Subject: Radio-controlled tracked mower for road embankments

Dear design office,

Our road authority cuts steep banks with strimmer crews, and we want people off those slopes. We plan a framework tender for a radio-controlled tracked mower, about 600 machines a year. The operator stands on level ground and drives, steers and changes the cutting height from there.

It should cut 550 mm wide, at any height from 30 to 130 mm. It must work up, down and across banks of 45 degrees, and drive at 3 km/h on the level. A shift is six hours away from mains power; topping up or swapping on site is fine. Our depots have 24 V, 3 A chargers for lead batteries, and anything on board that needs charging must use them.

The machine has to pass 1,050 mm gates, stand in a trailer bay 1,200 mm long, and drive under barrier rails at 650 mm. Our ramps limit it to 200 kg ready to work. It will bump into posts, so the front must take a push of 1,000 N at its middle without lasting damage.

It works in rain, wet grass and dust, among stones and hidden stumps. If the radio link fails or someone presses stop, the tracks must stop and hold on the slope, and the cutting drive must shut off. It needs CE marking.

Bids are scored on price and on upkeep. We aim at 6,500 euros a machine. Depot mechanics should be able to change wearing parts with ordinary hand tools.

Kind regards,
Plant purchasing, regional road authority

## Design

**What a 45 degree bank asks**

The pieces add up to about 169 kg, so I design for 170 kg. On the bank, 170 × 9.81 × sin 45° = 1,180 N pulls downhill. At the sprocket's 92.5 mm pitch radius, shared by two tracks, that is 55 N m each. With the track's own resistance I plan for 65 N m. At 3 km/h the sprocket turns at about 86 rpm.

Across the bank the same 1,180 N pushes sideways on tracks and frame. The outer track edges lie 454 mm from the middle, so the machine tips only if its centre of mass is more than 454 mm up. Nearly all its heavy parts are lower.

**Where the deck and the box can go**

A deck ahead of the tracks would make the machine narrower. But the tracks are 858 mm long and the deck 765 mm, together 1,623 mm against a 1,200 mm bay. The deck therefore hangs between the tracks.

The blade sweeps a 275 mm radius. The skirts' inner faces stand at 282 mm beside it and their outer faces at 285 mm, inside side plates at 293 mm. With the tracks outside that, the axle heads make the width 935 mm.

The electrical box is 216 mm high. On top of the 509 mm hood it would reach about 725 mm, above the barrier limit, so it hangs behind the frame.

**Six hours without a socket**

The blade takes 12 N m at 2,800 rpm, or 3.5 kW. Six hours at half that load is 10.5 kWh, about 70 kg of lithium cells. With a blade motor added, that uses up the mass limit and takes a large share of the price.

A 224 cc petrol engine with a built-in 1,500 W generator wins. Two 12 V, 12 Ah lead batteries carry the peaks and accept the depots' chargers.

**Driving and holding the tracks**

Hydraulic drive would add a pump, oil cooling and hoses for depots to maintain. I buy two 24 V brushless gearmotors instead. At 600 W they would be rated at 59 N m, 6 N m short of the climb. At 750 W their 34:1 spur gears give 73 N m rated, 12% above it, and 110 N m peak at 87 rpm. A spring brake comes on when power goes; holding the bank takes 55 / 34 = 1.6 N m of it, a rating still to be confirmed.

Each motor lies high and inboard under the hood, and its gear case reaches down to the sprocket. At 110 N m the key on the 20 mm shaft carries 11,000 N. Over 6 × 36 mm that is 51 MPa in shear.

The sprocket is laser-cut 12 mm C45, hardened and bolted to a turned hub. With the castle nut off, both slide off the shaft together, and four screws part a worn sprocket from its hub.

**Wheels that keep the track on**

The road wheels are pairs of 120 mm discs astride the track's guide horns. The single 150 mm idler runs between the horns. All turn on sealed 6204 bearings and one pattern of 20 mm C45 axle.

The idler's axle is the worst loaded. Full reverse torque puts about 1,200 N in each run of track, 2,400 N in all. Half of that at 63 mm from the wall's middle gives 76 N m and 97 MPa.

An M12 screw and a fork tension the idler along 50 mm slots.

**A frame from folded plate**

Castings or pressings would need tooling that 600 machines a year at 6,500 euros can't repay. The frame is 4 mm S235, laser cut, folded and MIG welded. Each side plate's top folds into a 40 mm wide rail that carries the lift.

The rails run over a 40 × 40 × 2 mm front tube and are welded to it. A 1,000 N push at mid-span, taken as simply supported over 586 mm, gives 147 N m and 42 MPa. The bumper lies flat against this tube.

Knees under the rear member take the tracks' side load on a bank. I estimate 136 MPa there, and the middle axle moving 3.9 mm of its 8 mm gap to the skirt. Both need testing.

**Lifting the engine with the deck**

With the engine on the frame, a belt would have to follow the deck through its whole travel. I put the engine on the deck and the blade on its crankshaft. That needs no belt or clutch, but the lift carries about 39 kg.

Four 200 mm arms make a parallelogram. They swing from 57 to 11 degrees below level, for cuts from 20 to 150 mm. The deck moves 87 mm forward as it drops.

On the level, the worst moment is at the top: 39 × 9.81 × 0.196 = 75 N m. The actuators act at 62.6 mm there, so they share about 1,200 N. On a 45 degree bank the lowest cut can take about 1,290 N. Each gives 1,500 N.

The engine occupies the middle, so there is one actuator over each rail. A cross tube welded into the front lever keeps them in step without position sensors. Their self-locking screws hold the height.

**When the blade meets a stump**

The blade is 4 mm 42CrMo4, laser cut, bent, hardened and ground. Its middle is set up 12 mm, so that the centre bolt's head ends 2 mm above the cut.

Two M6 class 4.6 bolts at 30 mm radius drive it. They shear at 2 × 20.1 mm² × 240 MPa × 0.03 m = 290 N m, plus friction under the centre bolt. The crank is estimated to yield at 510 N m, so the centre bolt's torque must be set to keep the sum below that.

Steel flaps close the deck's front and a rubber guard its rear.

**Stopping, and wires that move**

The stop button opens the 150 A contactor, which drops the brakes, and earths the ignition. A watchdog does the same when the radio fails. Generator and battery each have a pole of the main breaker, so off is off even with the engine running.

With the ignition off, the blade would still run down by itself, which CE assessment may challenge. So the engine has a flywheel brake. A spring puts it on, and a magnet on the ignition's relay holds it off, so it comes on at every stop and radio loss. Blade, crankshaft and flywheel have an estimated inertia of 0.04 kg m². From 2,800 rpm, or 293 rad/s, the brake's 5 N m should stop them in 0.04 × 293 / 5 = 2.3 s.

Cables to moving parts hang in loops. The throttle cable is 380 mm long where the lowest cut needs 280 mm. The lid's conduit is 460 mm where the open lid needs 380 mm. Each plug on the control board fits only its own header.

**Building and repairing it**

The sides are welded first, then joined and coated. Wheels, lift, gearmotors and tracks follow. The deck comes up from below complete with engine and blade, and is pinned from the inside. Bumper, box, lid and hood come last.

In service, backing off the idler frees the track. The blade hangs on three bolts, and each wheel on one axle and nut.

**Check against the brief**

- Cut width 550 mm: met as a nominal size; the blade's tips sweep 549 mm. Height 30 to 130 mm: met, with 20 to 150 mm, set by radio.
- Width: met, 935 of 1,050 mm. Length: met, 979 of 1,200 mm, or 1,011 mm with the deck at its lowest.
- Height: met, 544 of 650 mm, or 552 mm with the deck fully raised.
- Mass under 200 kg: met at the 170 kg design mass. A sum of the pieces suggests 169 kg, so it must be weighed. The gearmotors' rated torque is used up at 170 × 73 / 65 = 191 kg.
- 3 km/h: met, as 87 rpm at the 92.5 mm pitch radius gives 3.0 km/h.
- 45 degrees: enough torque at 170 kg, 65 of 73 N m with the track's resistance a guess. Climbing at full speed, the two motors take about 66 A, where the generator gives 50 A, and the batteries supply the rest. Their charge and the motors' heat on long climbs are to be tested. Grip, brake holding, the knees under side load and engine lubrication at that tilt are to be tested. So is the nose staying down on a straight climb, once the centre of mass is worked out. Few mower engines are allowed such a tilt: the maker must approve this one, or it must change.
- Front push: met at the bumper, 42 of S235's 235 MPa. Below a cut of about 55 mm the deck's front edge stands ahead of the bumper, by 40 mm at the lowest, and meets a post first; the deck and lift must be worked out for that push, then tested.
- Six hours: met by refuelling. With the generator at full load, under 3.5 - 1.5 = 2.0 kW is left for the blade. How much grass that cuts is to be tested; full blade load needs slower driving or a larger engine.
- Chargers: 24 V and 3 A suit the 5 A fused socket; whether the depots' plugs fit it must be asked.
- Stop and radio loss: drives and engine shut off and the blade is braked by design; holding and the blade's stopping time are to be tested.
- Rain, dust, stones and CE marking: to be tested. The box breathes through open fan grilles, which need rain and dust covers first, and has floor drains. CE marking also needs a risk assessment.
- Hand tools: met for sprockets and complete wheels, which are bolted, and for tracks, which lever off. Wheel discs and bearings are press fits, so a depot without a press swaps the whole wheel. Met for the blade too: strong threadlocker might need heating first, so its bolts sit in the medium-strength kind, which a spanner can break loose. Its hold when the blade hits stumps is to be tested.
- Price: not costed; that is due before release. Folded plate, bought drives and the direct-driven blade serve it; the 750 W gearmotors and the blade's brake add to it.

Some weak spots stay open. The deck doesn't float over humps. Nothing senses obstacles. The buyer must say whether either is needed. The aerial sits inside a steel box, which may shorten the radio's range, so it must move outside.

design.py (build123d, millimetres) builds the pieces and their assembly, and ends with product, the parts list, where each made piece names the folder of its shop programs. Its other words: bodies: what moves as one, the first standing still; joins: how the copies of a body hold; joints: a tree, each at 0 in the pose drawn; stops: copies that meet at the end of a range; loops: pins that close a linkage; couples: gears, screws, belts and cables; cables: drawn only; order: each copy with the way it comes from, and how far; show: about six seconds of the product at work; yearly: how many are made in a year; spec: the ratings, loads, sizes and flows of such a product; drives: what moves each axis; tools: tool points with their payload. Part 1 of 4:

FILE: design.py
"""Radio-controlled tracked mower, 550 mm cut. x is the machine's left, y its rear, z up."""

import math

from build123d import *


SIDES = (1, -1)  # left, right
HOLE = {3: 3.4, 4: 4.5, 5: 5.5, 6: 6.6, 8: 9, 10: 11, 12: 13, 20: 21}  # clearance holes
HEXAGON = {4: (7, 2.8), 5: (8, 3.5), 6: (10, 4), 8: (13, 5.3), 10: (16, 6.4), 12: (18, 7.5), 16: (24, 10), 20: (30, 12.5)}  # across flats, head height
NUT = {4: 3.2, 5: 4.7, 6: 5.2, 8: 6.8, 10: 8.4, 12: 10.8, 16: 13, 20: 18}
LOCKNUT, THIN_NUT = {4: 5, 5: 6.2, 6: 7, 8: 9.2, 10: 11.4, 12: 14.4}, {12: 6, 20: 10}
WASHER = {6: (6.4, 12, 1.6), 8: (8.4, 16, 1.6), 10: (10.5, 20, 2), 12: (13, 24, 2.5), 16: (17, 30, 3), 20: (21, 37, 3)}
PAN_HEAD = {3: (5.6, 2.4), 4: (8, 3.1), 5: (9.5, 3.7)}
PIN_FIT, PIVOT_FIT = 8.2, 12.2  # reamed holes for M8 and M12 bolts
PLAY, WELD_PLAY = 0.2, 0.6  # end play at pivots: set by a nut, and between welded pieces
RUN_FIT, PILOT_PLAY = 0.06, 1.5  # on the diameter: at a pivot's sleeve, and round a spacer that a wheel centres until its axle is in

# Frame
FRAME_X, PLATE_T, PLATE_R = 297, 4, 5  # outer face of the side plates, their thickness and bend radius
FRAME_IN = FRAME_X - PLATE_T
FRAME_FRONT, FRAME_REAR, FRAME_LOW = -470, 285, 115
RAIL_Z, RAIL_W, RAIL_H = 342, 40, 42
LIP_FRONT, RAIL_REAR = -400, 60
LAP_W, LAP_R = 29, 2  # ahead of its lip the rail's top runs on over the front member and is welded to it all round; the radius at the lip's end
RAIL_X = FRAME_X - RAIL_W / 2
NOSE_Z, NOSE_Y = 256, -290  # the side plate's cut-away over the deck
NOSE_HOLE = (-435, 268)
MEMBER, MEMBER_WALL, MEMBER_Z = 40, 2, 318  # square front member
MEMBER_Y, MEMBER_TOP = FRAME_FRONT + MEMBER / 2, MEMBER_Z + MEMBER / 2
REAR_W, REAR_H, REAR_Z = 20, 60, 345  # rear member
KNEE_Y, KNEE_W, KNEE_H = 272, 110, 70  # knees under it
REAR_EDGE = [(FRAME_REAR - REAR_W, 200, 20), (FRAME_REAR, 236, 20)]  # side plate and motor plate widen to take the knee
BOX_BOLTS = [(x, REAR_Z + dz) for x in (-190, 0, 190) for dz in (-17, 17)]
WALL_WASHER = (8.4, 24, 2)  # ISO 7093 M8, between their heads and the box's thin wall
CLIP_BOLT, CLIP_REACH, CLIP_BORE, CONDUIT_D = BOX_BOLTS[1], 26, 16, 12  # holds the engine's leads outside the box and the lid's conduit inside
LINK_T = 6  # levers, lugs and motor plates
BUMPER_W, BUMPER_H, BUMPER_WALL, BUMPER_X, BUMPER_R, BUMPER_END = 15, 40, 2, 450, 55, -400
BUMPER_Y = FRAME_FRONT - BUMPER_W / 2
BUMPER_BOLTS = (253, 208, -208, -253)
SLEEVE, KNURL_L, KNURL_RISE = {6: 10, 8: 12, 10: 16}, 4, 0.04  # knurled crush sleeves for the bolts that pass hollow members

# Undercarriage
TRACK_X, TRACK_W, TRACK_LINKS = 380, 148, 31
CARCASS, LUG_H, BAR_H, HORN_H = 10, 13, 8, 22
TRACK_PHASE = 14  # where the first link lies along the loop
WHEEL_R, WHEEL_W, WHEEL_RIM, WHEEL_WEB, WHEEL_GAP = 60, 22, 5, 10, 66  # the guide horns run in the gap between the discs
WHEEL_Z = WHEEL_R + CARCASS + LUG_H
MIDDLE_Y, REAR_Y = -30, 304
IDLER_R, IDLER_W, IDLER_HUB_D, IDLER_HUB_W, IDLER_Y = 75, 22, 66, 34, -365
IDLER_Z = IDLER_R + BAR_H + CARCASS + LUG_H
IDLER_HOLES, IDLER_HOLE_D, IDLER_HOLE_R = 6, 24, 52
BEARING_BORE, BEARING_D, BEARING_W = 20, 47, 14  # 6204-2RS C3
BEARING_SEAT = BEARING_D - 0.02  # N7, as the outer ring turns
HUB_D, HUB_BORE, HUB_SEAT, HUB_LEAD, HUB_L, HUB_PRESS, HUB_MOUTH = 60, 44, 56, 55.5, 134, 0.06, 3  # the bearings lie this deep in the hub's mouth
SPACER_D, SPACER_BORE, LAND_W, RING_CLEAR = 27, 21, 8, 1  # only the spacers' ends touch the bearings' inner rings
LAND_D, COLLAR_D = HUB_BORE - PILOT_PLAY, BEARING_D - PILOT_PLAY
AXLE_D, AXLE_L, AXLE_THREAD, AXLE_PITCH, AXLE_TIP = BEARING_BORE - 0.02, 162, 16, 1.5, 1.2  # g6 under the bearings, M20 x 1.5 at the tip
BEAM_W, BEAM_TOP, BEAM_LOW, BEAM_FRONT, BEAM_REAR = 150, 160, 58, -372, 280
BEAM_OUT, BEAM_IN, BEAM_ROOM = TRACK_X + BEAM_W / 2, TRACK_X - BEAM_W / 2, BEAM_W - 2 * PLATE_T
STACK = BEAM_ROOM - 1.5  # fork and wheels go in with this width; the axle's nut draws the beam's walls onto them
SLOT_Y, SLOT_TRAVEL, WINDOW_Y, WINDOW_W, WINDOW_Z, NOTCH_R = -360, 50, -204, 48, 110, 33
PACKER_T, PACKER_H, PACKER_Y = BEAM_IN - FRAME_X, 30, (-270, 255)
GUSSET_Y, GUSSET = (-45, 95), 70
FORK_H, FORK_T, FORK_BACK, FORK_R, FORK_PLAY = 44, 8, 95, 10, 0.5
BULKHEAD_T, TENSION_L, LEDGE_L, LEDGE_W = 12, 60, 85, 16
BULKHEAD_Y = WINDOW_Y - WINDOW_W / 2 - BULKHEAD_T
HUB_SPACER_L, IDLER_SPACER_L = HUB_L - 2 * (HUB_MOUTH + BEARING_W), IDLER_HUB_W - 2 * BEARING_W
WHEEL_COLLAR_L, IDLER_COLLAR_L = (STACK - HUB_L) / 2 + HUB_MOUTH, (STACK - IDLER_HUB_W - FORK_PLAY) / 2 - FORK_T

# Track drive
DRIVE_Y, DRIVE_Z = 205, 280
TEETH, SPROCKET_T, TIP_R, PITCH_R = 9, 12, 96, 92.5
ROOT_R = PITCH_R - CARCASS / 2 - BAR_H
SPOKE_IN, SPOKE_OUT, SPOKE_ARC = 47, 66, 48
FLANGE_D, FLANGE_T, FLANGE_PCD, BOSS_D, BOSS_IN, BOSS_OUT = 94, 8, 70, 40, 28, 24  # the boss is measured from the flange's seat
SHAFT_D, SHAFT_KEY, SHAFT_KEYWAY = 20, 6, 12.8  # DIN 6885
FLANGE_X = TRACK_X + SPROCKET_T / 2
CASE_W, CASE_WALL, NOSE_D, NOSE_L = 70, 12, 58, 62  # gear case, from the side plate's inner face
CASE_BOLTS = [(u, v) for u in (-38, 38) for v in (-30, 30)]
STAGES = ((33, 11, 80), (43, 13, 105), (45, 13, 125))  # wheel and pinion pitch radii, and the way to the next shaft
MOTOR_R, MOTOR_L = 66, 107

# Deck lift
PIVOT_Y, PIVOT_Z, PIVOT_SPAN = -355, 323, 305
LEAN, PIN_R, TUBE_R = 4, 66, 114  # the upright arm: its lean, the actuator's pin and the cross tube
ARM, ARM_DROP = 200, 26  # the long arm and its angle below level
CRANK_X = 254  # the cranks' outer face
TUBE_D, TUBE_WALL, TUBE_L = 22, 2.5, 630
BUSH_D, BUSH_BORE, BUSH_FLANGE_D, BUSH_FLANGE_T, BUSH_L, BUSH_PRESS = 18, 12.1, 24, 2.4, 40.5, 0.06
OUTER_X = FRAME_X - RAIL_W + BUSH_L + WELD_PLAY + WASHER[12][2] + LINK_T
PIN_SLEEVE = (PIN_FIT, 12, 16, 1.6, LINK_T + 2 * PLAY)  # bronze journals of the tie rods: bore, outside, flange, its thickness, length
DECK_SLEEVE, LUG_GAP = (10.2, 18, 24, 3, 10), 3  # and of the deck's lugs, which stand this far inside the cranks
WELD_NUT = (17, 8, 12.5, 1.1)  # DIN 929 M10: across flats, height, its hole, its pilot's length
LUG_X = CRANK_X - LINK_T - LUG_GAP
DECK_LUG_FOOT, DECK_LUG_HEAD, DECK_LUG_RISE, DECK_LUG_R = 44, 23, 17, 12  # slim, as the rear lugs rise beside the gear cases
TIE_X, TIE_W = CRANK_X - LINK_T - PIN_SLEEVE[3] - PLAY, 25
ACTUATOR_Y, ACTUATOR_TANG, PIN_SPACER_L = -122, 26, 12.5
BRACKET_W, BRACKET_T, BRACKET_Y = 34, 3, (-12, 42)  # over the actuator's two lugs, their thickness, and their ends from its pin
BRACKET_BOLTS, BRACKET_SLOT = (3, 28), 8  # the slots take up 4 either way: set them with the actuators run out and the deck 5 under the gear cases
CUT, CUT_LOW, CUT_HIGH = 100, 20, 150  # cutting height as drawn, and its range; at the lowest the skirts are 16 up, 3 more than the lugs can sink

# Deck
BLADE_Y, DECK_Z, DECK_T, DECK_R = -62, 185, 3, 4
DECK_HALF, DECK_END_X, APRON, APRON_DROP = 373, 279, 30, 50
DECK_X, DECK_WAIST, DECK_TAPER = 285, 90, 315  # the skirts stand wider beside the blade
SKIRT_HALF, SKIRT_LOW, FLAP_LOW = 365, 96, 88
RING_D, RING_T, ENGINE_PILOT, ENGINE_PCD = 240, 4, 80, 203  # mower engine foot, 8 inch bolt circle
ENGINE_Z = DECK_Z + RING_T
FLAPS, FLAP_PITCH, FLAP_W, FLAP_EYE = 7, 78, 73, 6.3
ROD_Y, ROD_Z, ROD_D, ROD_L, ROD_THREAD = -415, 165, 8, 582, 14
FLAP_TUBE_D, FLAP_TUBE_WALL, FLAP_TUBE_L = 12, 1.5, 2 * (DECK_END_X - DECK_T)
GUARD_T, GUARD_H, GUARD_W, GUARD_R, GUARD_EDGE = 5, 80, 548, 4, 12
GUARD_Z, GUARD_BOLTS = 160, (-240, -120, 0, 120, 240)
BLADE_HALF, BLADE_W, BLADE_T, BLADE_BOLT = 273, 60, 4, 30
STEP_H, STEP_X, STEP_ANGLE = 12, 50, 20  # the blade's middle is set up, so that its bolts lie above the cut
WING_L, WING_ROOT, WING_W, WING_RISE, WING_R = 70, 12, 26, 30, 12
EDGE_L, EDGE_ANGLE, EDGE_LAND = 130, 25, 0.5
CRANK_D, CRANK_KEY, CRANK_KEYWAY = 25, 8, 15.8  # DIN 6885
BLADE_HUB_D, BLADE_HUB_L, BLADE_FLANGE_D, BLADE_FLANGE_T = 42, 48, 84, 10

# Lamps
POD_T, POD_TOP, POD_FOOT, POD_IN, POD_OUT, POD_CHIN = 2, 428, 118, 160, 279, 254
POD_FRONT, POD_REAR, POD_TILT, POD_BOLT = -477, -419, 4, 99
POD_SLOTS, POD_SLOT_Z, POD_SLOT_PITCH, POD_SLOT_W = 5, 353, 11.5, 7
LAMP_X, LAMP_Z, LAMP_BOLT = 212, 384, 19
MEMBER_HOLES = ((POD_BOLT, 8), (LAMP_X - LAMP_BOLT, 6), (LAMP_X + LAMP_BOLT, 6))

# Hood and electrical box
SKIN, TOP_Z = 1.5, 509  # sheet thickness and bend radius; top of hood and lid
HOOD_FRONT, HOOD_SIDE, HOOD_REAR, HOOD_LOW = 35, 238, 281, 346
CHEEK_X, BAY_X, BAY_Y = 168, 152, 90
VENTS, VENT_Y, VENT_PITCH, VENT_W, VENT_L, VENT_Z = 15, 52, 12.5, 6.5, 60, (465, 388)
FILLER_Y, FILLER_Z = 152, 392  # the gear case's oil filler
LEAD_Y, LEAD_HOLE = -22, 12  # the actuator's lead enters the rail
CLINCH = {5: (6.4, 8.7, 2), 6: (8.7, 11, 4)}  # shank, body, height
FOOT_Y, STAY_X, STAY_Y, STAY_W = 17, 234, 241, 24
BOX_X, BOX_REAR, BOX_LOW, BOX_LIP = 292, 457, 292, 28
BOX_TOP, FLOOR_Z = TOP_Z - SKIN, BOX_LOW + SKIN
SLOPE_Y, SLOPE_Z, LID_SKIRT = 370, 434, 12
HINGE_X, HINGE_Y, HINGE_Z, HINGE_W, HINGE_STUD, HINGE_REACH, HINGE_DROP, LID_OPEN = 185, 280, 514, 56, 15, 27, 19, 135
STOP_Y = 328
METER_X, METER_BEZEL, METER_HOLE = -145, (68, 36, 2.5), (64, 31)
DRAINS, DRAIN_D = [(s * 283, y) for s in SIDES for y in (297, 445)], 6  # one in each corner of the floor
KNOB_Z = 308
FAN_Y, FAN_Z, FAN, FAN_HOLES, FAN_T = 368, 388, 92, 82.5, 25  # 92 mm fan
SOCKET_Y, SOCKET_Z, SOCKET_SCREW = 337, 465, 20
GROMMET_X, GROMMET_Z, GROMMET_D = 268, 465, 32
THROTTLE_X, THROTTLE_Z, THROTTLE_SCREW, THROTTLE_HUB = 224, 432, 37, (9, -8)
THROTTLE_LEAN, THROTTLE_SWING = 20, 35
BATTERY, BATTERY_Y, STRAP_X, BATTERY_GAP = (99, 151, 98), 378, 159, 8  # 12 V 12 Ah block
PAD, STRAP_TAB = 2, 14  # foam pads as squeezed, and the tabs that carry two of them
TAPE_W = 15  # foam ahead of the batteries, above the wall's washers
BREAKER_X, BREAKER_Y, DIN_SCREW = 33, 405, 13
BOARD, BOARD_CORNER, BOARD_X, BOARD_Y, STANDOFF = (120, 100, 1.6), 3, -56, 392, 10
BOARD_HOLES = [(u, v) for u in (-55, 55) for v in (-45, 45)]
BOARD_Z = FLOOR_Z + STANDOFF
RECEIVER_HOLES, RECEIVER_POST = [(-55, -10), (55, -10)], 25
PLUGS = {"supply": (43, 43, 15.5), "lift": (27, 43, 10), "stop": (13, 43, 11), "lamps": (0, 43, 8), "engine": (-14, 43, 12), "solenoid": (-28, 43, 8.5), "fans": (-41, 43, 7),
         "radio": (30, -44, 7), "charge": (17, -44, 6), "right drive": (-20, -44, 7), "left drive": (-38, -44, 7)}  # the board's headers: place and height
SOCKET_H = 6
SOLENOID_X, SOLENOID_Z, SOLENOID_SCREW = -70, 410, 32
CONTROLLER_X, CONTROLLER_Y, CONTROLLER_H, CONTROLLER_SCREWS = -200, (335, 412), 42, [(-70, -20), (70, 20)]
CONTROLLER_SOCKETS = {"motor": (-44, 0, 18), "sensors": (-18, 0, 12), "signal": (14, 0, 10), "plus": (46, -12, 13), "minus": (46, 12, 12)}  # place and size
MOTOR_SOCKETS, CAP_TURN = {"motor": (43, 18), "sensors": (25, 12)}, 45  # radius on the end cap and size; the cap is turned so far to the rear
BUS_AT, BUS_SCREWS, BUS_STUDS, BUS_H = (-16, 318), [(-20, -8), (20, -8)], [(18, 7), (0, 7), (-18, 7)], 26  # the minus bar
FUSE_AT, FUSE_SCREWS, FUSE_TAB, FUSE_H = (32, 330), [(0, -24), (0, 24)], (6, 14), 20


def polar(r, angle, about=(0, 0)):
    return about[0] + r * math.cos(math.radians(angle)), about[1] + r * math.sin(math.radians(angle))


def outline(*corners):
    """A face through the corners (u, v); a third number rounds that corner."""
    spots, turns = [Vector(*c[:2]) for c in corners], []
    for k, (at, corner) in enumerate(zip(spots, corners)):
        a, b = (spots[k - 1] - at).normalized(), (spots[(k + 1) % len(spots)] - at).normalized()
        r, half = corner[2] if len(corner) > 2 else 0, math.radians(a.get_angle(b)) / 2
        turns.append([at + a * r / math.tan(half), at + (a + b).normalized() * (r / math.sin(half) - r), at + b * r / math.tan(half)] if r else [at])
    edges = []
    for turn, following in zip(turns, turns[1:] + turns[:1]):
        if len(turn) == 3:
            edges.append(Edge.make_three_point_arc(*turn))
        if (following[0] - turn[-1]).length > 1e-6:
            edges.append(Edge.make_line(turn[-1], following[0]))
    return Face(Wire(edges))


def folded(t, r, *points):
    """The section of a folded sheet: one face runs through the points, the metal lies to their left, r is the inside radius."""
    spots = [Vector(*p) for p in points]
    ways = [(b - a).normalized() for a, b in zip(spots, spots[1:])]
    near, far = [], []
    for at, a, b in zip(spots, ways[:1] + ways, ways + ways[-1:]):
        shifted, turn = at + Vector(-a.Y - b.Y, a.X + b.X) * t / (1 + a.dot(b)), a.cross(b).Z
        radii = (0, 0) if abs(turn) < 1e-9 else (r + t, r) if turn > 0 else (r, r + t)
        near.append((at.X, at.Y, radii[0]))
        far.append((shifted.X, shifted.Y, radii[1]))
    return outline(*near, *far[::-1])


def wrapped(*circles):
    """The face inside a band drawn anticlockwise round the circles (u, v, r)."""
    pairs = list(zip(circles, circles[1:] + circles[:1]))
    normals = [math.degrees(math.atan2(b[1] - a[1], b[0] - a[0]) - math.acos((a[2] - b[2]) / math.dist(a[:2], b[:2]))) for a, b in pairs]
    edges = []
    for k, (a, b) in enumerate(pairs):
        start, sweep = normals[k - 1], (normals[k] - normals[k - 1]) % 360
        edges.append(Edge.make_three_point_arc(*(polar(a[2], start + sweep * f, a) for f in (0, 0.5, 1))))
        edges.append(Edge.make_line(polar(a[2], normals[k], a), polar(b[2], normals[k], b)))
    return Face(Wire(edges))


def block(x, y, z, mode=Mode.ADD):
    """A box between two values on each axis."""
    with Locations((sum(x) / 2, sum(y) / 2, sum(z) / 2)):
        Box(*(abs(b - a) for a, b in (x, y, z)), mode=mode)


def barrel(d, start, end, mode=Mode.ADD):
    """A cylinder between two points."""
    way = Vector(end) - Vector(start)
    add(Solid.make_cylinder(d / 2, way.length, Plane(start, z_dir=way)), mode=mode)


def turned(*corners, mode=Mode.ADD):
    """A section of (radius, z) revolved about z."""
    add(Solid.revolve(Plane.XZ * outline(*corners), 360, Axis.Z), mode=mode)


def plug_socket(d, at, way):
    """A socket on the face at this point: a collar with a rib inside, which keys the plug."""
    place = Plane(at, z_dir=way)
    rib, up = place.from_local_coords((d / 2 - 1.2, 0)), place.z_dir * SOCKET_H
    barrel(d, place.origin - up, place.origin + up)
    barrel(d - 2.4, at, place.origin + up, Mode.SUBTRACT)
    barrel(1.6, rib, rib + up)


def end_plane(y):
    """Sketch x and z at this y; it extrudes toward the front."""
    return Plane.XZ.offset(-y)


PIN, TUBE_AT, ARM_END = polar(PIN_R, 90 + LEAN), polar(TUBE_R, 90 + LEAN), polar(ARM, -ARM_DROP)
PIVOTS = (PIVOT_Y, PIVOT_Y + PIVOT_SPAN)
PIN_Z, ARM_Z = PIVOT_Z + PIN[1], PIVOT_Z + ARM_END[1]
ACTUATOR_L = ACTUATOR_Y - PIVOT_Y - PIN[0]
LIFT = [ARM_DROP + math.degrees(math.asin((ARM_END[1] + h - CUT) / ARM)) for h in (CUT_LOW, CUT_HIGH)]
STROKE = [math.dist(polar(PIN_R, 90 + LEAN + a, (PIVOT_Y, PIVOT_Z)), (ACTUATOR_Y, PIN_Z)) - ACTUATOR_L for a in LIFT]
SHAFTS = [(0, 0)]  # output, second layshaft, first layshaft, motor
for wheel, pinion, way in STAGES:
    SHAFTS.append(polar(wheel + pinion, way, SHAFTS[-1]))
ENGINE_BOLTS = [polar(ENGINE_PCD / 2, a) for a in (90, 210, 330)]
FAN_SCREWS = [(FAN_Y + u * FAN_HOLES / 2, FAN_Z + v * FAN_HOLES / 2) for u in SIDES for v in SIDES]
SKIRT_LINE = [(DECK_END_X, -SKIRT_HALF), (DECK_END_X, -DECK_TAPER), (DECK_X, -DECK_WAIST), (DECK_X, DECK_WAIST), (DECK_END_X, DECK_TAPER), (DECK_END_X, SKIRT_HALF)]
FLAP_X = [(k - (FLAPS - 1) / 2) * FLAP_PITCH for k in range(FLAPS)]
LID_LINE = [(BOX_REAR + SKIN, BOX_LOW + 2), (BOX_REAR + SKIN, SLOPE_Z), (SLOPE_Y, TOP_Z), (FRAME_REAR + 1, TOP_Z)]
SLOPE = [Vector(METER_X, *at) for at in LID_LINE[1:3]]
METER = Plane((SLOPE[0] + SLOPE[1]) / 2, x_dir=(1, 0, 0), z_dir=(SLOPE[1] - SLOPE[0]).cross(Vector(1, 0, 0)))


def track_loop(offset):
    """The face inside the track's cord line, grown by offset."""
    half = CARCASS / 2 + offset
    return wrapped((DRIVE_Y, DRIVE_Z, PITCH_R + offset), (IDLER_Y, IDLER_Z, IDLER_R + BAR_H + half), (REAR_Y, WHEEL_Z, WHEEL_R + half))


def track_stations(shift):
    """A plane on the cord line at each link: x across the track, z outward."""
    line = track_loop(0).outer_wire()
    places = [((k + shift) / TRACK_LINKS + TRACK_PHASE / line.length) % 1 for k in range(TRACK_LINKS)]
    return [Plane(line @ p, x_dir=(0, 0, 1), z_dir=(line % p).cross(Vector(0, 0, 1))) for p in places]


POCKET = min(track_stations(0.5), key=lambda p: (p.origin - Vector(*polar(PITCH_R, 60, (DRIVE_Y, DRIVE_Z)))).length).z_dir
TOOTH_ANGLE = math.degrees(math.atan2(POCKET.Y, POCKET.X))  # a tooth stands in this pocket


# ---------------------------------------------------------------- frame

RAIL_HOLES = [(FOOT_Y, CLINCH[6][0]), (LEAD_Y, LEAD_HOLE), *[(ACTUATOR_Y + y, HOLE[8]) for y in BRACKET_BOLTS]]  # the nut of the hood's foot, the lead's grommet, the actuator's foot


def make_side_plate(side=1):
    """Side wall with its top folded into a rail; the outer face is x = 0."""
    relief = RAIL_Z - PLATE_R - PLATE_T - 3
    with BuildPart() as plate:
        with BuildSketch(Plane.YZ):
            add(outline((FRAME_FRONT, relief), (FRAME_FRONT, MEMBER_TOP - MEMBER - 2), (FRAME_FRONT + 18, NOSE_Z, 8), (NOSE_Y, NOSE_Z, 25), (NOSE_Y + 10, FRAME_LOW),
                        (FRAME_REAR - REAR_W, FRAME_LOW), *REAR_EDGE, (FRAME_REAR, REAR_Z + REAR_H / 2 + 4), (HOOD_SIDE + 16, REAR_Z + REAR_H / 2 + 4, 6),
                        (HOOD_SIDE, relief, 8)))
            with Locations((DRIVE_Y, DRIVE_Z)):
                Circle(NOSE_D / 2 + 0.5, mode=Mode.SUBTRACT)
                with Locations(*CASE_BOLTS):
                    Circle(HOLE[10] / 2, mode=Mode.SUBTRACT)
            with Locations(NOSE_HOLE):
                Circle(HOLE[8] / 2, mode=Mode.SUBTRACT)
        extrude(amount=PLATE_T, dir=(-1, 0, 0))
        with BuildSketch(end_plane(RAIL_REAR)):
            add(folded(PLATE_T, PLATE_R, (0, relief - 1), (0, RAIL_Z), (-RAIL_W, RAIL_Z), (-RAIL_W, RAIL_Z - RAIL_H)))
        extrude(amount=RAIL_REAR - FRAME_FRONT)
        with BuildSketch(Plane.XY.offset(RAIL_Z)):  # room for the bumper's nut
            add(outline((-RAIL_W - 1, FRAME_FRONT - 1), (-LAP_W, FRAME_FRONT - 1), (-LAP_W, LIP_FRONT, LAP_R), (-RAIL_W - 1, LIP_FRONT)))
        extrude(amount=-RAIL_H, mode=Mode.SUBTRACT)
        for y in PIVOTS:
            barrel(BUSH_D, (1, y, PIVOT_Z), (-RAIL_W - 1, y, PIVOT_Z), Mode.SUBTRACT)
        for y, d in RAIL_HOLES:
            barrel(d, (-RAIL_W / 2, y, RAIL_Z + 1), (-RAIL_W / 2, y, RAIL_Z - PLATE_T - 1), Mode.SUBTRACT)
        if side < 0:
            mirror(about=Plane.YZ, mode=Mode.REPLACE)
    return plate.part


def make_side_plate_left():
    return make_side_plate(1)


def make_side_plate_right():
    return make_side_plate(-1)


def sleeved_hole(size, middle, way):
    """A bolt's hole through a hollow member; the crush sleeve is pressed into the wall that lies this way."""
    barrel(HOLE[size], middle, Vector(middle) - Vector(way), Mode.SUBTRACT)
    barrel(SLEEVE[size], middle, Vector(middle) + Vector(way), Mode.SUBTRACT)


def make_front_member():
    with BuildPart() as member:
        with BuildSketch(Plane.YZ):
            RectangleRounded(MEMBER, MEMBER, 2 * MEMBER_WALL)
            RectangleRounded(MEMBER - 2 * MEMBER_WALL, MEMBER - 2 * MEMBER_WALL, MEMBER_WALL, mode=Mode.SUBTRACT)
        extrude(amount=FRAME_IN, both=True)
        with BuildSketch(Plane.XZ):  # each end's top is bevelled to clear the rail's bend
            for s in SIDES:
                add(outline((s * FRAME_IN, MEMBER / 2), (s * (FRAME_IN - PLATE_R), MEMBER / 2), (s * FRAME_IN, MEMBER / 2 - PLATE_R)))
        extrude(amount=MEMBER, both=True, mode=Mode.SUBTRACT)
        for x in BUMPER_BOLTS:
            sleeved_hole(10, (x, 0, 0), (0, -MEMBER, 0))
        for x, size in MEMBER_HOLES:
            for s in SIDES:
                sleeved_hole(size, (s * x, 0, 0), (0, 0, -MEMBER))
    return member.part


def make_rear_member():
    with BuildPart() as member:
        with BuildSketch(Plane.YZ):
            RectangleRounded(REAR_W, REAR_H, 2 * MEMBER_WALL)
            RectangleRounded(REAR_W - 2 * MEMBER_WALL, REAR_H - 2 * MEMBER_WALL, MEMBER_WALL, mode=Mode.SUBTRACT)
        extrude(amount=FRAME_IN, both=True)
        for x, z in BOX_BOLTS:
            sleeved_hole(8, (x, 0, z - REAR_Z), (0, -REAR_W, 0))
    return member.part


def make_knee():  # takes the track's side load on a bank from the side plate into the rear member
    with BuildPart() as knee:
        with BuildSketch():
            add(outline((0, 0), (KNEE_W, 0), (KNEE_W, 6), (6, KNEE_H), (0, KNEE_H)))
        extrude(amount=LINK_T / 2, both=True)
    return knee.part


def make_beam(side=1):
    """Track beam: a channel, open below, about the track's middle plane."""
    half, shoulder, nose = BEAM_W / 2, BEAM_TOP - PLATE_R - PLATE_T - 2, IDLER_Z - BEAM_LOW
    with BuildPart() as beam:
        with BuildSketch(Plane.XZ):
            add(folded(PLATE_T, PLATE_R, (half, BEAM_LOW), (half, BEAM_TOP), (-half, BEAM_TOP), (-half, BEAM_LOW)))
        extrude(amount=-FRAME_FRONT, both=True)
        with BuildSketch(Plane.YZ):
            add(outline((BEAM_FRONT, BEAM_TOP + 1), (BEAM_FRONT, shoulder), (IDLER_Y - nose, shoulder, 40), (IDLER_Y - nose, BEAM_LOW, 44), (REAR_Y + 46, BEAM_LOW, 24), (BEAM_REAR, shoulder), (BEAM_REAR, BEAM_TOP + 1)))
            with Locations((MIDDLE_Y, WHEEL_Z), (REAR_Y, WHEEL_Z)):
                Circle(HOLE[20] / 2, mode=Mode.SUBTRACT)
            with Locations((SLOT_Y, IDLER_Z)):
                SlotCenterToCenter(SLOT_TRAVEL, HOLE[20], mode=Mode.SUBTRACT)
        extrude(amount=BEAM_W, both=True, mode=Mode.INTERSECT)
        with BuildSketch(Plane.XY.offset(BEAM_TOP)):  # way for the idler, the top of the tensioner's window, and the notch in the rear edge
            with Locations((0, BEAM_FRONT)):
                RectangleRounded(104, 84, 6)
                SlotOverall(200, IDLER_W + 10, rotation=90)
            with Locations((half / 2, WINDOW_Y)):
                RectangleRounded(half - 26, WINDOW_W, 6)
            with Locations((0, BEAM_REAR)):
                Circle(NOTCH_R)
        extrude(amount=-PLATE_T, mode=Mode.SUBTRACT)
        with BuildSketch(Plane.YZ.offset(half)):
            with Locations((WINDOW_Y, BEAM_TOP)):
                RectangleRounded(WINDOW_W, 2 * (BEAM_TOP - WINDOW_Z), 6)
        extrude(amount=-half / 2, mode=Mode.SUBTRACT)
        if side < 0:
            mirror(about=Plane.YZ, mode=Mode.REPLACE)
    return beam.part


def make_beam_left():
    return make_beam(1)


def make_beam_right():
    return make_beam(-1)


def make_packer():  # holds the beam off the side plate so that the track runs clear
    with BuildPart() as packer:
        Box(PACKER_Y[1] - PACKER_Y[0], PACKER_H, PACKER_T, align=Align.MIN)
    return packer.part


def make_gusset():
    with BuildPart() as gusset:
        with BuildSketch():
            add(outline((0, 0), (GUSSET, 0), (GUSSET, 6), (22, 22, 70), (6, GUSSET), (0, GUSSET)))
        extrude(amount=PLATE_T / 2, both=True)
    return gusset.part


def make_motor_plate():  # doubles the side plate under the gear case, from the packer up to the rear member
    front, top, foot, crown = DRIVE_Y - 54, DRIVE_Z + 44, FRAME_LOW + 5 + PACKER_H, REAR_Z + REAR_H / 2
    corners = [(front, foot), (FRAME_REAR - REAR_W, foot), *REAR_EDGE, (FRAME_REAR, crown), (HOOD_SIDE + 18, crown, 6), (HOOD_SIDE + 2, top, 10), (front, top, 12)]
    with BuildPart() as plate:
        with BuildSketch():
            add(outline(*[(y - DRIVE_Y, z - DRIVE_Z, *r) for y, z, *r in corners]))
            Circle(NOSE_D / 2 + 0.15, mode=Mode.SUBTRACT)
            with Locations(*CASE_BOLTS):
                Circle(HOLE[10] / 2, mode=Mode.SUBTRACT)
        extrude(amount=LINK_T)
    return plate.part


def make_bulkhead():  # carries the tensioning screw
    half, top, low = BEAM_ROOM / 2, BEAM_TOP - PLATE_T - IDLER_Z, -FORK_H / 2 - PLATE_T
    with BuildPart() as bulkhead:
        with BuildSketch():
            add(outline((-half, low), (half, low), (half, top - 7), (half - 7, top), (7 - half, top), (-half, top - 7)))
            Circle(12 / 2, mode=Mode.SUBTRACT)
        extrude(amount=BULKHEAD_T)
    return bulkhead.part


def make_fork_ledge():  # the tension fork's legs slide on it, so that the fork stays in line with its screw when the track is slack
    half, inner = BEAM_ROOM / 2, BEAM_ROOM / 2 - LEDGE_W
    arm = [(half, 0), (half, LEDGE_L), (inner, LEDGE_L, 6), (inner, LEDGE_W, 10)]
    with BuildPart() as ledge:
        with BuildSketch():
            add(outline(*arm, *[(-x, *rest) for x, *rest in arm[::-1]]))
        extrude(amount=PLATE_T)
    return ledge.part


def make_actuator_lug():
    """About the actuator's pin; two are welded onto each foot."""
    (front, rear), low = BRACKET_Y, RAIL_Z + BRACKET_T - PIN_Z
    with BuildPart() as lug:
        with BuildSketch():
            add(outline((front, low), (rear, low), (rear, low + 17, 8), (9, 12, 12), (front, 12, 11)))
            Circle(PIN_FIT / 2, mode=Mode.SUBTRACT)
        extrude(amount=BRACKET_T)
    return lug.part


def make_actuator_foot():  # bolted to the rail through two slots
    with BuildPart() as foot:
        with BuildSketch():
            with Locations((0, sum(BRACKET_Y) / 2)):
                RectangleRounded(RAIL_W, BRACKET_Y[1] - BRACKET_Y[0], 2)
            with Locations(*[(0, y) for y in BRACKET_BOLTS]):
                SlotCenterToCenter(BRACKET_SLOT, HOLE[8], rotation=90, mode=Mode.SUBTRACT)
        extrude(amount=BRACKET_T)
    return foot.part


def make_bumper():
    with BuildPart() as bumper:
        with BuildLine():
            FilletPolyline((-BUMPER_X, BUMPER_END - BUMPER_Y), (-BUMPER_X, 0), (BUMPER_X, 0), (BUMPER_X, BUMPER_END - BUMPER_Y), radius=BUMPER_R)
        with BuildSketch(end_plane(BUMPER_END - BUMPER_Y)):
            with Locations((-BUMPER_X, 0)):
                RectangleRounded(BUMPER_W, BUMPER_H, 2 * BUMPER_WALL)
                RectangleRounded(BUMPER_W - 2 * BUMPER_WALL, BUMPER_H - 2 * BUMPER_WALL, BUMPER_WALL, mode=Mode.SUBTRACT)
        sweep()
        for x in BUMPER_BOLTS:
            sleeved_hole(10, (x, 0, 0), (0, BUMPER_W, 0))
    return bumper.part


# ---------------------------------------------------------------- wheels and sprockets


def make_wheel_hub():
    """The bearings sit outboard of the discs' webs, where the press fit doesn't close their seats; a thinner lead guides each disc on."""
    end, shoulder, floor = HUB_L / 2, WHEEL_GAP / 2, HUB_SPACER_L / 2
    seat, lead, bore, web = (HUB_SEAT + HUB_PRESS) / 2, HUB_LEAD / 2, BEARING_SEAT / 2, shoulder + WHEEL_WEB
    half = [(HUB_D / 2, shoulder), (seat, shoulder), (seat, web), (lead, web + 1), (lead, end - 1), (lead - 1, end), (bore + 0.5, end), (bore, end - 0.5), (bore, floor), (HUB_BORE / 2, floor)]
    with BuildPart() as hub:
        turned(*half, *[(r, -z) for r, z in half[::-1]])
    return hub.part


def make_wheel_disc():
    bore, rim = HUB_SEAT / 2, WHEEL_R - WHEEL_RIM
    with BuildPart() as disc:
        turned((bore + 1, 0), (WHEEL_R - 2, 0), (WHEEL_R, 2), (WHEEL_R, WHEEL_W - 1), (WHEEL_R - 1, WHEEL_W), (rim, WHEEL_W), (rim - 4, WHEEL_WEB), (bore, WHEEL_WEB), (bore, 1))
    return disc.part


def make_idler():
    rim, end, floor, bore = IDLER_W / 2, IDLER_HUB_W / 2, IDLER_SPACER_L / 2, BEARING_SEAT / 2
    web = [(HUB_BORE / 2 - 1, floor - RING_CLEAR), ((SPACER_D + PILOT_PLAY) / 2, floor - RING_CLEAR)]  # centres the spacer
    half = [(IDLER_R, rim - 2), (IDLER_R - 2, rim), (IDLER_HUB_D / 2, rim), (IDLER_HUB_D / 2, end - 1), (IDLER_HUB_D / 2 - 1, end), (bore + 0.5, end), (bore, end - 0.5), (bore, floor), (HUB_BORE / 2 - 1, floor), *web]
    with BuildPart() as idler:
        turned(*half, *[(r, -z) for r, z in half[::-1]])
        with PolarLocations(IDLER_HOLE_R, IDLER_HOLES):
            Hole(IDLER_HOLE_D / 2)
    return idler.part


def make_spacer(length):
    with BuildPart() as spacer:
        Cylinder(SPACER_D / 2, length, align=(Align.CENTER, Align.CENTER, Align.MIN))
        chamfer(spacer.edges().filter_by(GeomType.CIRCLE), 0.5)
        Hole(SPACER_BORE / 2)
    return spacer.part


def make_hub_spacer():  # its land keeps it in line between the bearings
    with BuildPart() as spacer:
        add(make_spacer(HUB_SPACER_L))
        with Locations((0, 0, HUB_SPACER_L / 2)):
            Cylinder(LAND_D / 2, LAND_W)
        chamfer(spacer.edges().filter_by(GeomType.CIRCLE).group_by(SortBy.RADIUS)[-1], 0.5)
        Hole(SPACER_BORE / 2)
    return spacer.part


def make_idler_spacer():
    return make_spacer(IDLER_SPACER_L)


def make_wheel_collar():  # lies in the hub's mouth, which centres it, and shields the bearing; its nose at z = 0 bears on the inner ring
    bore, nose, rim = SPACER_BORE / 2, SPACER_D / 2, COLLAR_D / 2
    with BuildPart() as collar:
        turned((bore, 0), (nose, 0), (nose, RING_CLEAR), (rim - 0.5, RING_CLEAR), (rim, RING_CLEAR + 0.5), (rim, WHEEL_COLLAR_L - 0.5), (rim - 0.5, WHEEL_COLLAR_L), (bore, WHEEL_COLLAR_L))
    return collar.part


def make_idler_collar():
    return make_spacer(IDLER_COLLAR_L)


def make_wheel_axle():
    """Turned from hexagon bar, so that both bearings sit on a plain shank."""
    flats, head = HEXAGON[20]
    with BuildPart() as axle:
        with BuildSketch():
            RegularPolygon(flats / 2, 6, major_radius=False)
        extrude(amount=head)
        turned((0, 0), (flats / 2 + 3, 0), (flats / 2 + 3, head - 2), (flats / 2 - 1, head), (0, head), mode=Mode.INTERSECT)
        turned((0, -AXLE_L), (AXLE_D / 2 - AXLE_TIP, -AXLE_L), (AXLE_D / 2, AXLE_TIP - AXLE_L), (AXLE_D / 2, 0), (0, 0))
    return axle.part


def make_tension_fork():
    half, tip = STACK / 2, -FORK_H / 2
    with BuildPart() as fork:
        with BuildSketch():
            add(folded(FORK_T, FORK_R, (half, tip), (half, FORK_BACK), (-half, FORK_BACK), (-half, tip)))
        extrude(amount=FORK_H / 2, both=True)
        fillet(fork.edges().filter_by(Axis.X).group_by(Axis.Y)[0], 12)
        barrel(HOLE[20], (-BEAM_W, 0, 0), (BEAM_W, 0, 0), Mode.SUBTRACT)
    return fork.part


def make_sprocket():
    with BuildPart() as sprocket:
        with BuildSketch():
            Circle(ROOT_R)
            with PolarLocations(0, TEETH):
                add(outline((ROOT_R - 4, -15), (TIP_R, -5.5, 3), (TIP_R, 5.5, 3), (ROOT_R - 4, 15)))
            with PolarLocations(0, 4, start_angle=45):
                add(wrapped_arc((SPOKE_IN + SPOKE_OUT) / 2, SPOKE_OUT - SPOKE_IN, SPOKE_ARC), mode=Mode.SUBTRACT)
            Circle(BOSS_D / 2 + 0.15, mode=Mode.SUBTRACT)
            with PolarLocations(FLANGE_PCD / 2, 4):
                Circle(8 / 2, mode=Mode.SUBTRACT)
        extrude(amount=SPROCKET_T / 2, both=True)
    return sprocket.part


def wrapped_arc(r, width, sweep):
    """A round-ended slot along an arc about the origin, even about +x."""
    a, inner, outer = sweep / 2, r - width / 2, r + width / 2
    ends = [polar(width / 2, way * (a + 90), polar(r, way * a)) for way in SIDES]
    spots = [polar(outer, -a), (outer, 0), polar(outer, a), ends[0], polar(inner, a), (inner, 0), polar(inner, -a), ends[1], polar(outer, -a)]
    return Face(Wire([Edge.make_three_point_arc(*spots[k:k + 3]) for k in (0, 2, 4, 6)]))


def make_sprocket_hub():
    bore, boss, rim = SHAFT_D / 2, BOSS_D / 2, FLANGE_D / 2
    with BuildPart() as hub:
        turned((bore + 0.5, -BOSS_IN), (boss - 1, -BOSS_IN), (boss, 1 - BOSS_IN), (boss, 0), (rim, 0), (rim, FLANGE_T - 1), (rim - 1, FLANGE_T), (boss, FLANGE_T), (boss, BOSS_OUT - 1), (boss - 1, BOSS_OUT), (bore, BOSS_OUT), (bore, 0.5 - BOSS_IN))
        block((0, SHAFT_KEYWAY), (-SHAFT_KEY / 2, SHAFT_KEY / 2), (-BOSS_IN, BOSS_OUT), Mode.SUBTRACT)  # DIN 6885 keyway
        with PolarLocations(FLANGE_PCD / 2, 4):
            Hole(HOLE[8] / 2)
    return hub.part


# ---------------------------------------------------------------- deck lift


def make_lever(top, top_r, holes, arm):
    """A lever about its pivot: an upright arm to top and, for a bell crank, the long arm to the deck."""
    with BuildPart() as lever:
        with BuildSketch():
            add(wrapped((0, 0, 18), (*top, top_r)))
            if arm:
                add(wrapped((0, 0, 20), (*ARM_END, 14)))
            for at, d in holes:
                with Locations(at):
                    Circle(d / 2, mode=Mode.SUBTRACT)
        extrude(amount=LINK_T)
    return lever.part


def make_outer_arm():
    return make_lever(TUBE_AT, 17, [((0, 0), PIVOT_FIT), (PIN, PIN_FIT), (TUBE_AT, TUBE_D + 0.3)], False)


def make_front_crank():  # pivot tapped M12
    return make_lever(TUBE_AT, 17, [((0, 0), 12), (PIN, PIN_FIT), (TUBE_AT, TUBE_D + 0.3), (ARM_END, WELD_NUT[2])], True)


def make_rear_crank():  # pivot tapped M12, pin tapped M8
    return make_lever(PIN, 14, [((0, 0), 12), (PIN, 8), (ARM_END, WELD_NUT[2])], True)


def make_cross_tube():
    with BuildPart() as tube:
        Cylinder(TUBE_D / 2, TUBE_L)
        Hole(TUBE_D / 2 - TUBE_WALL)
    return tube.part


def make_tie_rod():
    with BuildPart() as rod:
        with BuildSketch():
            SlotCenterToCenter(PIVOT_SPAN, TIE_W)
            with GridLocations(PIVOT_SPAN, 0, 2, 1):
                Circle(PIN_SLEEVE[1] / 2, mode=Mode.SUBTRACT)
        extrude(amount=LINK_T)
    return rod.part


def make_bush(bore, outside, flange_d, flange_t, length, fit):  # the flange lies below z = 0; fit is added to the outside
    seat, rim = (outside + fit) / 2, flange_d / 2
    with BuildPart() as bush:
        turned((0, -flange_t), (rim, -flange_t), (rim, 0), (seat, 0), (seat, length - 0.5), (seat - 0.5, length), (0, length))
        Hole(bore / 2)
    return bush.part


def make_pivot_bush():
    return make_bush(BUSH_BORE, BUSH_D, BUSH_FLANGE_D, BUSH_FLANGE_T, BUSH_L, BUSH_PRESS)


def make_pin_sleeve():  # the pin's nut holds it to the crank, and the tie rod turns on it
    return make_bush(*PIN_SLEEVE, -RUN_FIT)


def make_deck_sleeve():  # the deck pin clamps it to the crank, and the lug turns on it
    return make_bush(*DECK_SLEEVE, -RUN_FIT)


# ---------------------------------------------------------------- deck, about the blade's axis


def make_deck_top():
    edge = [(DECK_END_X, -2 * DECK_HALF), *SKIRT_LINE[1:-1], (DECK_END_X, 2 * DECK_HALF)]
    with BuildPart() as top:
        with BuildSketch(Plane.YZ):
            add(folded(DECK_T, DECK_R, (DECK_HALF, GUARD_Z - DECK_Z - 15), (DECK_HALF, 0), (-DECK_HALF, 0), polar(APRON, 180 + APRON_DROP, (-DECK_HALF, 0))))
        extrude(amount=DECK_X, both=True)
        with BuildSketch():
            add(outline(*edge, *[(-x, y) for x, y in edge[::-1]]))
            Circle(ENGINE_PILOT / 2 + 1, mode=Mode.SUBTRACT)
            with Locations(*ENGINE_BOLTS):
                Circle(HOLE[8] / 2, mode=Mode.SUBTRACT)
        extrude(amount=DECK_Z, both=True, mode=Mode.INTERSECT)
        for x in GUARD_BOLTS:
            barrel(HOLE[6], (x, DECK_HALF - 2 * DECK_T, GUARD_Z - DECK_Z), (x, DECK_HALF + 1, GUARD_Z - DECK_Z), Mode.SUBTRACT)
    return top.part


def make_skirt():
    """One piece serves both sides, so it has the flap rod's hole at each end."""
    with BuildPart() as skirt:
        with BuildSketch(Plane.XY.offset(SKIRT_LOW)):
            add(folded(DECK_T, DECK_R, *SKIRT_LINE))
        extrude(amount=DECK_Z - DECK_T - SKIRT_LOW)
        for y in (ROD_Y - BLADE_Y, BLADE_Y - ROD_Y):
            barrel(HOLE[8], (DECK_END_X - 10, y, ROD_Z), (DECK_X, y, ROD_Z), Mode.SUBTRACT)
    return skirt.part


def make_engine_ring():  # stiffens the deck under the engine's foot
    with BuildPart() as ring:
        with BuildSketch():
            Circle(RING_D / 2)
            Circle(ENGINE_PILOT / 2 + 0.2, mode=Mode.SUBTRACT)
            with Locations(*ENGINE_BOLTS):
                Circle(HOLE[8] / 2, mode=Mode.SUBTRACT)
        extrude(amount=RING_T)
    return ring.part


def make_deck_lug():
    foot = DECK_Z - ARM_Z
    with BuildPart() as lug:
        with BuildSketch():
            add(outline((-DECK_LUG_FOOT / 2, foot), (DECK_LUG_FOOT / 2, foot), *[(s * DECK_LUG_HEAD / 2, DECK_LUG_RISE, DECK_LUG_R) for s in SIDES]))
            Circle(DECK_SLEEVE[1] / 2, mode=Mode.SUBTRACT)
        extrude(amount=LINK_T)
    return lug.part


def make_flap():
    """A plate with its top edge curled three quarters round the flap tube."""
    outer = FLAP_EYE + DECK_T
    with BuildPart() as flap:
        with BuildSketch(Plane.YZ):
            Circle(outer)
            Circle(FLAP_EYE, mode=Mode.SUBTRACT)
            Rectangle(outer + 1, outer + 1, align=Align.MAX, mode=Mode.SUBTRACT)
            with Locations((-FLAP_EYE, 0)):
                Rectangle(DECK_T, ROD_Z - FLAP_LOW, align=Align.MAX)
        extrude(amount=FLAP_W / 2, both=True)
    return flap.part


def make_flap_tube():  # the flaps swing on it; the rod clamps it between the skirts
    with BuildPart() as tube:
        Cylinder(FLAP_TUBE_D / 2, FLAP_TUBE_L)
        Hole(FLAP_TUBE_D / 2 - FLAP_TUBE_WALL)
    return tube.part


def make_flap_rod():  # threaded M8 at both ends
    with BuildPart() as rod:
        Cylinder(ROD_D / 2, ROD_L)
    return rod.part


def make_guard_part(height, thickness):
    with BuildPart() as guard:
        with BuildSketch():
            with Locations((0, GUARD_EDGE - height / 2)):
                RectangleRounded(GUARD_W, height, GUARD_R)
            with Locations(*[(x, 0) for x in GUARD_BOLTS]):
                Circle(HOLE[6] / 2, mode=Mode.SUBTRACT)
        extrude(amount=thickness)
    return guard.part


def make_rear_guard():
    return make_guard_part(GUARD_H, GUARD_T)


def make_guard_strip():
    return make_guard_part(2 * GUARD_EDGE, DECK_T)


def make_blade(sharp=True):
    """Turns clockwise seen from above: each end has a ground leading edge and a raised trailing wing."""
    half, notch = BLADE_W / 2, BLADE_HALF - WING_L
    bevel = (BLADE_T - EDGE_LAND) / math.tan(math.radians(EDGE_ANGLE))
    trailing = [(notch - 60, half, 20), (notch - 25, WING_ROOT - 8, 20), (BLADE_HALF, WING_ROOT - 8), (BLADE_HALF, -half)]
    foot = STEP_X + STEP_H / math.tan(math.radians(STEP_ANGLE))
    with BuildPart() as blade:
        with BuildSketch(Plane.XZ):
            add(folded(BLADE_T, WING_R, (-BLADE_HALF, 0), (-foot, 0), (-STEP_X, STEP_H), (STEP_X, STEP_H), (foot, 0), (BLADE_HALF, 0)))
        extrude(amount=half, both=True)
        with BuildSketch():
            add(outline(*trailing, *[(-x, -y, *r) for x, y, *r in trailing]))
            Circle(10 / 2, mode=Mode.SUBTRACT)
            with GridLocations(2 * BLADE_BOLT, 0, 2, 1):
                Circle(HOLE[6] / 2, mode=Mode.SUBTRACT)
        extrude(amount=STEP_H + BLADE_T, mode=Mode.INTERSECT)
        for way in SIDES:
            tip = Plane((way * BLADE_HALF, 0, 0), x_dir=(0, way, 0), z_dir=(way, 0, 0))
            with BuildSketch(tip):
                add(folded(BLADE_T, WING_R, (0, 0), (WING_ROOT, 0), polar(WING_W, WING_RISE, (WING_ROOT, 0))))
            extrude(amount=-WING_L)
            if sharp:
                with BuildSketch(tip):
                    add(outline((-half, EDGE_LAND), (bevel - half, BLADE_T), (-half, BLADE_T)))
                extrude(amount=-EDGE_L, mode=Mode.SUBTRACT)
    return blade.part


def make_blade_hub():
    bore, boss, rim = CRANK_D / 2, BLADE_HUB_D / 2, BLADE_FLANGE_D / 2
    with BuildPart() as hub:
        turned((bore, 0), (rim, 0), (rim, BLADE_FLANGE_T - 1), (rim - 1, BLADE_FLANGE_T), (boss, BLADE_FLANGE_T), (boss, BLADE_HUB_L - 1), (boss - 1, BLADE_HUB_L), (bore + 0.5, BLADE_HUB_L), (bore, BLADE_HUB_L - 0.5))
        block((0, CRANK_KEYWAY), (-CRANK_KEY / 2, CRANK_KEY / 2), (0, BLADE_HUB_L), Mode.SUBTRACT)  # DIN 6885 keyway
        with GridLocations(2 * BLADE_BOLT, 0, 2, 1):  # two M6 shear bolts drive the blade: they part at 290 N m, and the keyed crank yields at 510
            Hole(6 / 2)
    return hub.part

# ---------------------------------------------------------------- covers


def make_lamp_bracket():  # the pods' corners are open reliefs
    """One strip: a foot on the front member, and at each end a roof with a slotted face folded down from it."""
    low, roof = MEMBER_TOP, POD_TOP - POD_T
    face = Plane((0, POD_FRONT, POD_TOP), x_dir=(1, 0, 0), z_dir=(0, -math.cos(math.radians(POD_TILT)), -math.sin(math.radians(POD_TILT))))
    drop, rake, chin = POD_TOP - low - 1.5, (POD_IN - POD_FOOT) / (roof - low), 22
    with BuildPart() as bracket:
        with BuildSketch(end_plane(POD_REAR)):
            add(folded(POD_T, POD_T, (-POD_OUT, roof), (-POD_IN, roof), (-POD_FOOT, low), (POD_FOOT, low), (POD_IN, roof), (POD_OUT, roof)))
        extrude(amount=POD_REAR - POD_FRONT - 2.5 * POD_T - 0.5)
        split(bisect_by=face.offset(-POD_T - 0.4), keep=Keep.BOTTOM)
        with Locations((POD_BOLT, MEMBER_Y, low), (-POD_BOLT, MEMBER_Y, low)):
            Hole(HOLE[8] / 2)
        for s in SIDES:
            with BuildSketch(Plane.YZ.offset(s * POD_OUT)):
                add(folded(POD_T, POD_T, (POD_REAR, POD_TOP), (POD_FRONT, POD_TOP), polar(12, POD_TILT - 90, (POD_FRONT, POD_TOP))))
            extrude(amount=-s * (POD_OUT - POD_IN - 3))
            with BuildSketch(face):
                add(outline(*[(s * x, v) for x, v in ((POD_IN - 4, -6), (POD_OUT, -6), (POD_OUT, -chin), (POD_CHIN, -drop), (POD_FOOT, -drop))]))
                for k in range(POD_SLOTS):
                    rise = POD_SLOT_Z - low + k * POD_SLOT_PITCH
                    inner, outer = POD_FOOT + 13 + rake * rise, POD_CHIN - 22 + 0.37 * rise
                    with Locations((s * (inner + outer) / 2, rise - drop)):
                        SlotOverall(outer - inner, POD_SLOT_W, mode=Mode.SUBTRACT)
            extrude(amount=-POD_T)
    return bracket.part


def make_hood():
    bend = 2 * SKIN
    with BuildPart() as hood:
        with BuildSketch(end_plane(HOOD_REAR)):
            add(folded(SKIN, SKIN, (FRAME_X, HOOD_LOW), (FRAME_X, TOP_Z), (-FRAME_X, TOP_Z), (-FRAME_X, HOOD_LOW)))
        extrude(amount=HOOD_REAR - HOOD_FRONT - bend - 1)
        for s in SIDES:
            block((s * (FRAME_X - bend - 1), s * (FRAME_X + 1)), (HOOD_SIDE, HOOD_REAR + 1), (0, TOP_Z + 1), Mode.SUBTRACT)
        fillet(hood.edges().filter_by(Axis.Z).group_by(Axis.Y)[-1], 22)
        for s in SIDES:
            with BuildSketch(Plane.YZ.offset(s * CHEEK_X)):  # the cheek's fold
                add(folded(SKIN, SKIN, (HOOD_FRONT + 10, TOP_Z), (HOOD_FRONT, TOP_Z), (HOOD_FRONT, TOP_Z - 10)))
            extrude(amount=s * (FRAME_X - bend - 1 - CHEEK_X))
            with BuildSketch(end_plane(HOOD_FRONT)):  # the cheek
                add(outline((s * CHEEK_X, TOP_Z - bend - 1), (s * FRAME_X, TOP_Z - bend - 1), (s * FRAME_X, HOOD_LOW), (s * CHEEK_X, HOOD_LOW, 15)))
            extrude(amount=-SKIN)
            with BuildSketch(Plane.YZ.offset(s * RAIL_X)):  # its foot on the rail
                add(folded(SKIN, SKIN, (FOOT_Y - 12, RAIL_Z), (HOOD_FRONT + SKIN, RAIL_Z), (HOOD_FRONT + SKIN, RAIL_Z + 10)))
            extrude(amount=13, both=True)
            barrel(HOLE[6], (s * RAIL_X, FOOT_Y, RAIL_Z), (s * RAIL_X, FOOT_Y, RAIL_Z + SKIN), Mode.SUBTRACT)
            with BuildSketch(Plane.YZ.offset(s * FRAME_X)):  # vents
                for row, z in enumerate(VENT_Z):
                    shut = () if not row else (7, 8, 9) if s > 0 else (12, 13, 14)
                    with Locations(*[(VENT_Y + k * VENT_PITCH, z) for k in range(VENTS) if k not in shut]):
                        SlotOverall(VENT_L, VENT_W, rotation=90)
                with Locations((FILLER_Y, FILLER_Z) if s > 0 else (HOOD_SIDE, HOOD_LOW)):
                    RectangleRounded(*((30, 44, 8) if s > 0 else (76, 152, 6)))
            extrude(amount=-s * SKIN, mode=Mode.SUBTRACT)
        for x in (THROTTLE_X - THROTTLE_SCREW, THROTTLE_X + THROTTLE_SCREW):
            barrel(HOLE[5], (x, HOOD_FRONT, THROTTLE_Z), (x, HOOD_FRONT + SKIN, THROTTLE_Z), Mode.SUBTRACT)
        with BuildSketch(Plane.XY.offset(TOP_Z)):  # the engine's bay, room for the hinges, and the stays' bolts
            bay = [(CHEEK_X - 1, 0), (CHEEK_X - 1, HOOD_FRONT + bend + 1), (BAY_X, HOOD_FRONT + bend + 1, 12), (BAY_X, BAY_Y, 15)]
            add(outline(*bay, *[(-x, *rest) for x, *rest in bay[::-1]]))
            with Locations((HINGE_X, HOOD_REAR), (-HINGE_X, HOOD_REAR)):
                RectangleRounded(HINGE_W + 6, 22, 3)
            with Locations((STAY_X, STAY_Y), (-STAY_X, STAY_Y)):
                Circle(HOLE[6] / 2)
        extrude(amount=-SKIN, mode=Mode.SUBTRACT)
    return hood.part


def make_hood_stay():
    reach = STAY_Y - FRAME_REAR
    with BuildPart() as stay:
        with BuildSketch(Plane.YZ):
            add(folded(DECK_T, DECK_R, (0, -45), (0, 0), (reach - 12, 0)))
        extrude(amount=STAY_W / 2, both=True)
        with Locations((0, reach)):
            Hole(CLINCH[6][0] / 2)
    return stay.part


FLOOR_HOLES = ([(STRAP_X, BATTERY_Y, 6)] + [(BREAKER_X + s * DIN_SCREW, BREAKER_Y, 4) for s in SIDES] + [(BOARD_X + u, BOARD_Y + v, 3) for u, v in BOARD_HOLES]
               + [(CONTROLLER_X + u, y + v, 4) for y in CONTROLLER_Y for u, v in CONTROLLER_SCREWS] + [(x + u, y + v, 4) for (x, y), screws in ((BUS_AT, BUS_SCREWS), (FUSE_AT, FUSE_SCREWS)) for u, v in screws])
HINGE_STUDS = [s * HINGE_X + k * HINGE_STUD for s in SIDES for k in SIDES]
WALL_HOLES = ([(x, z, HOLE[8]) for x, z in BOX_BOLTS] + [(x, HINGE_Z - HINGE_DROP, CLINCH[5][0]) for x in HINGE_STUDS] + [(s * GROMMET_X, GROMMET_Z, GROMMET_D) for s in SIDES]
              + [(SOLENOID_X + s * SOLENOID_SCREW, SOLENOID_Z, HOLE[5]) for s in SIDES])


def make_box_tray():
    """Front wall, floor and rear lip of the electrical box."""
    with BuildPart() as tray:
        with BuildSketch(Plane.YZ):
            add(folded(SKIN, SKIN, (FRAME_REAR + 14, BOX_TOP), (FRAME_REAR, BOX_TOP), (FRAME_REAR, BOX_LOW), (BOX_REAR, BOX_LOW), (BOX_REAR, BOX_LOW + BOX_LIP + 4)))
        extrude(amount=BOX_X, both=True)
        for x, y, size in FLOOR_HOLES:
            barrel(HOLE[size], (x, y, BOX_LOW), (x, y, FLOOR_Z), Mode.SUBTRACT)
        for at in DRAINS:
            barrel(DRAIN_D, (*at, BOX_LOW), (*at, FLOOR_Z), Mode.SUBTRACT)
        for x, z, d in WALL_HOLES:
            barrel(d, (x, FRAME_REAR, z), (x, FRAME_REAR + SKIN, z), Mode.SUBTRACT)
        barrel(CLINCH[6][0], (0, BOX_REAR, KNOB_Z), (0, BOX_REAR - SKIN, KNOB_Z), Mode.SUBTRACT)
    return tray.part


def make_box_end(socket):
    with BuildPart() as end:
        with BuildSketch():
            add(outline((FRAME_REAR, BOX_LOW, 2 * SKIN), (BOX_REAR, BOX_LOW, 2 * SKIN), (BOX_REAR, SLOPE_Z - 1, 3), (SLOPE_Y - 1, BOX_TOP, 3), (FRAME_REAR, BOX_TOP, 2 * SKIN)))
            with Locations((FAN_Y, FAN_Z)):  # fan grille: three spokes, three rings
                with PolarLocations(0, 3, start_angle=30):
                    for r, width in ((18, 8), (29.5, 6), (40, 6)):
                        add(wrapped_arc(r, width, 120 - math.degrees((width + 7) / r)), mode=Mode.SUBTRACT)
            with Locations(*FAN_SCREWS):
                Circle(HOLE[5] / 2, mode=Mode.SUBTRACT)
            if socket:
                with Locations((SOCKET_Y, SOCKET_Z)):
                    RectangleRounded(28, 20, 3, mode=Mode.SUBTRACT)
                    with GridLocations(2 * SOCKET_SCREW, 0, 2, 1):
                        Circle(HOLE[4] / 2, mode=Mode.SUBTRACT)
        extrude(amount=SKIN)
    return end.part


def make_box_end_left():
    return make_box_end(True)


def make_box_end_right():
    return make_box_end(False)
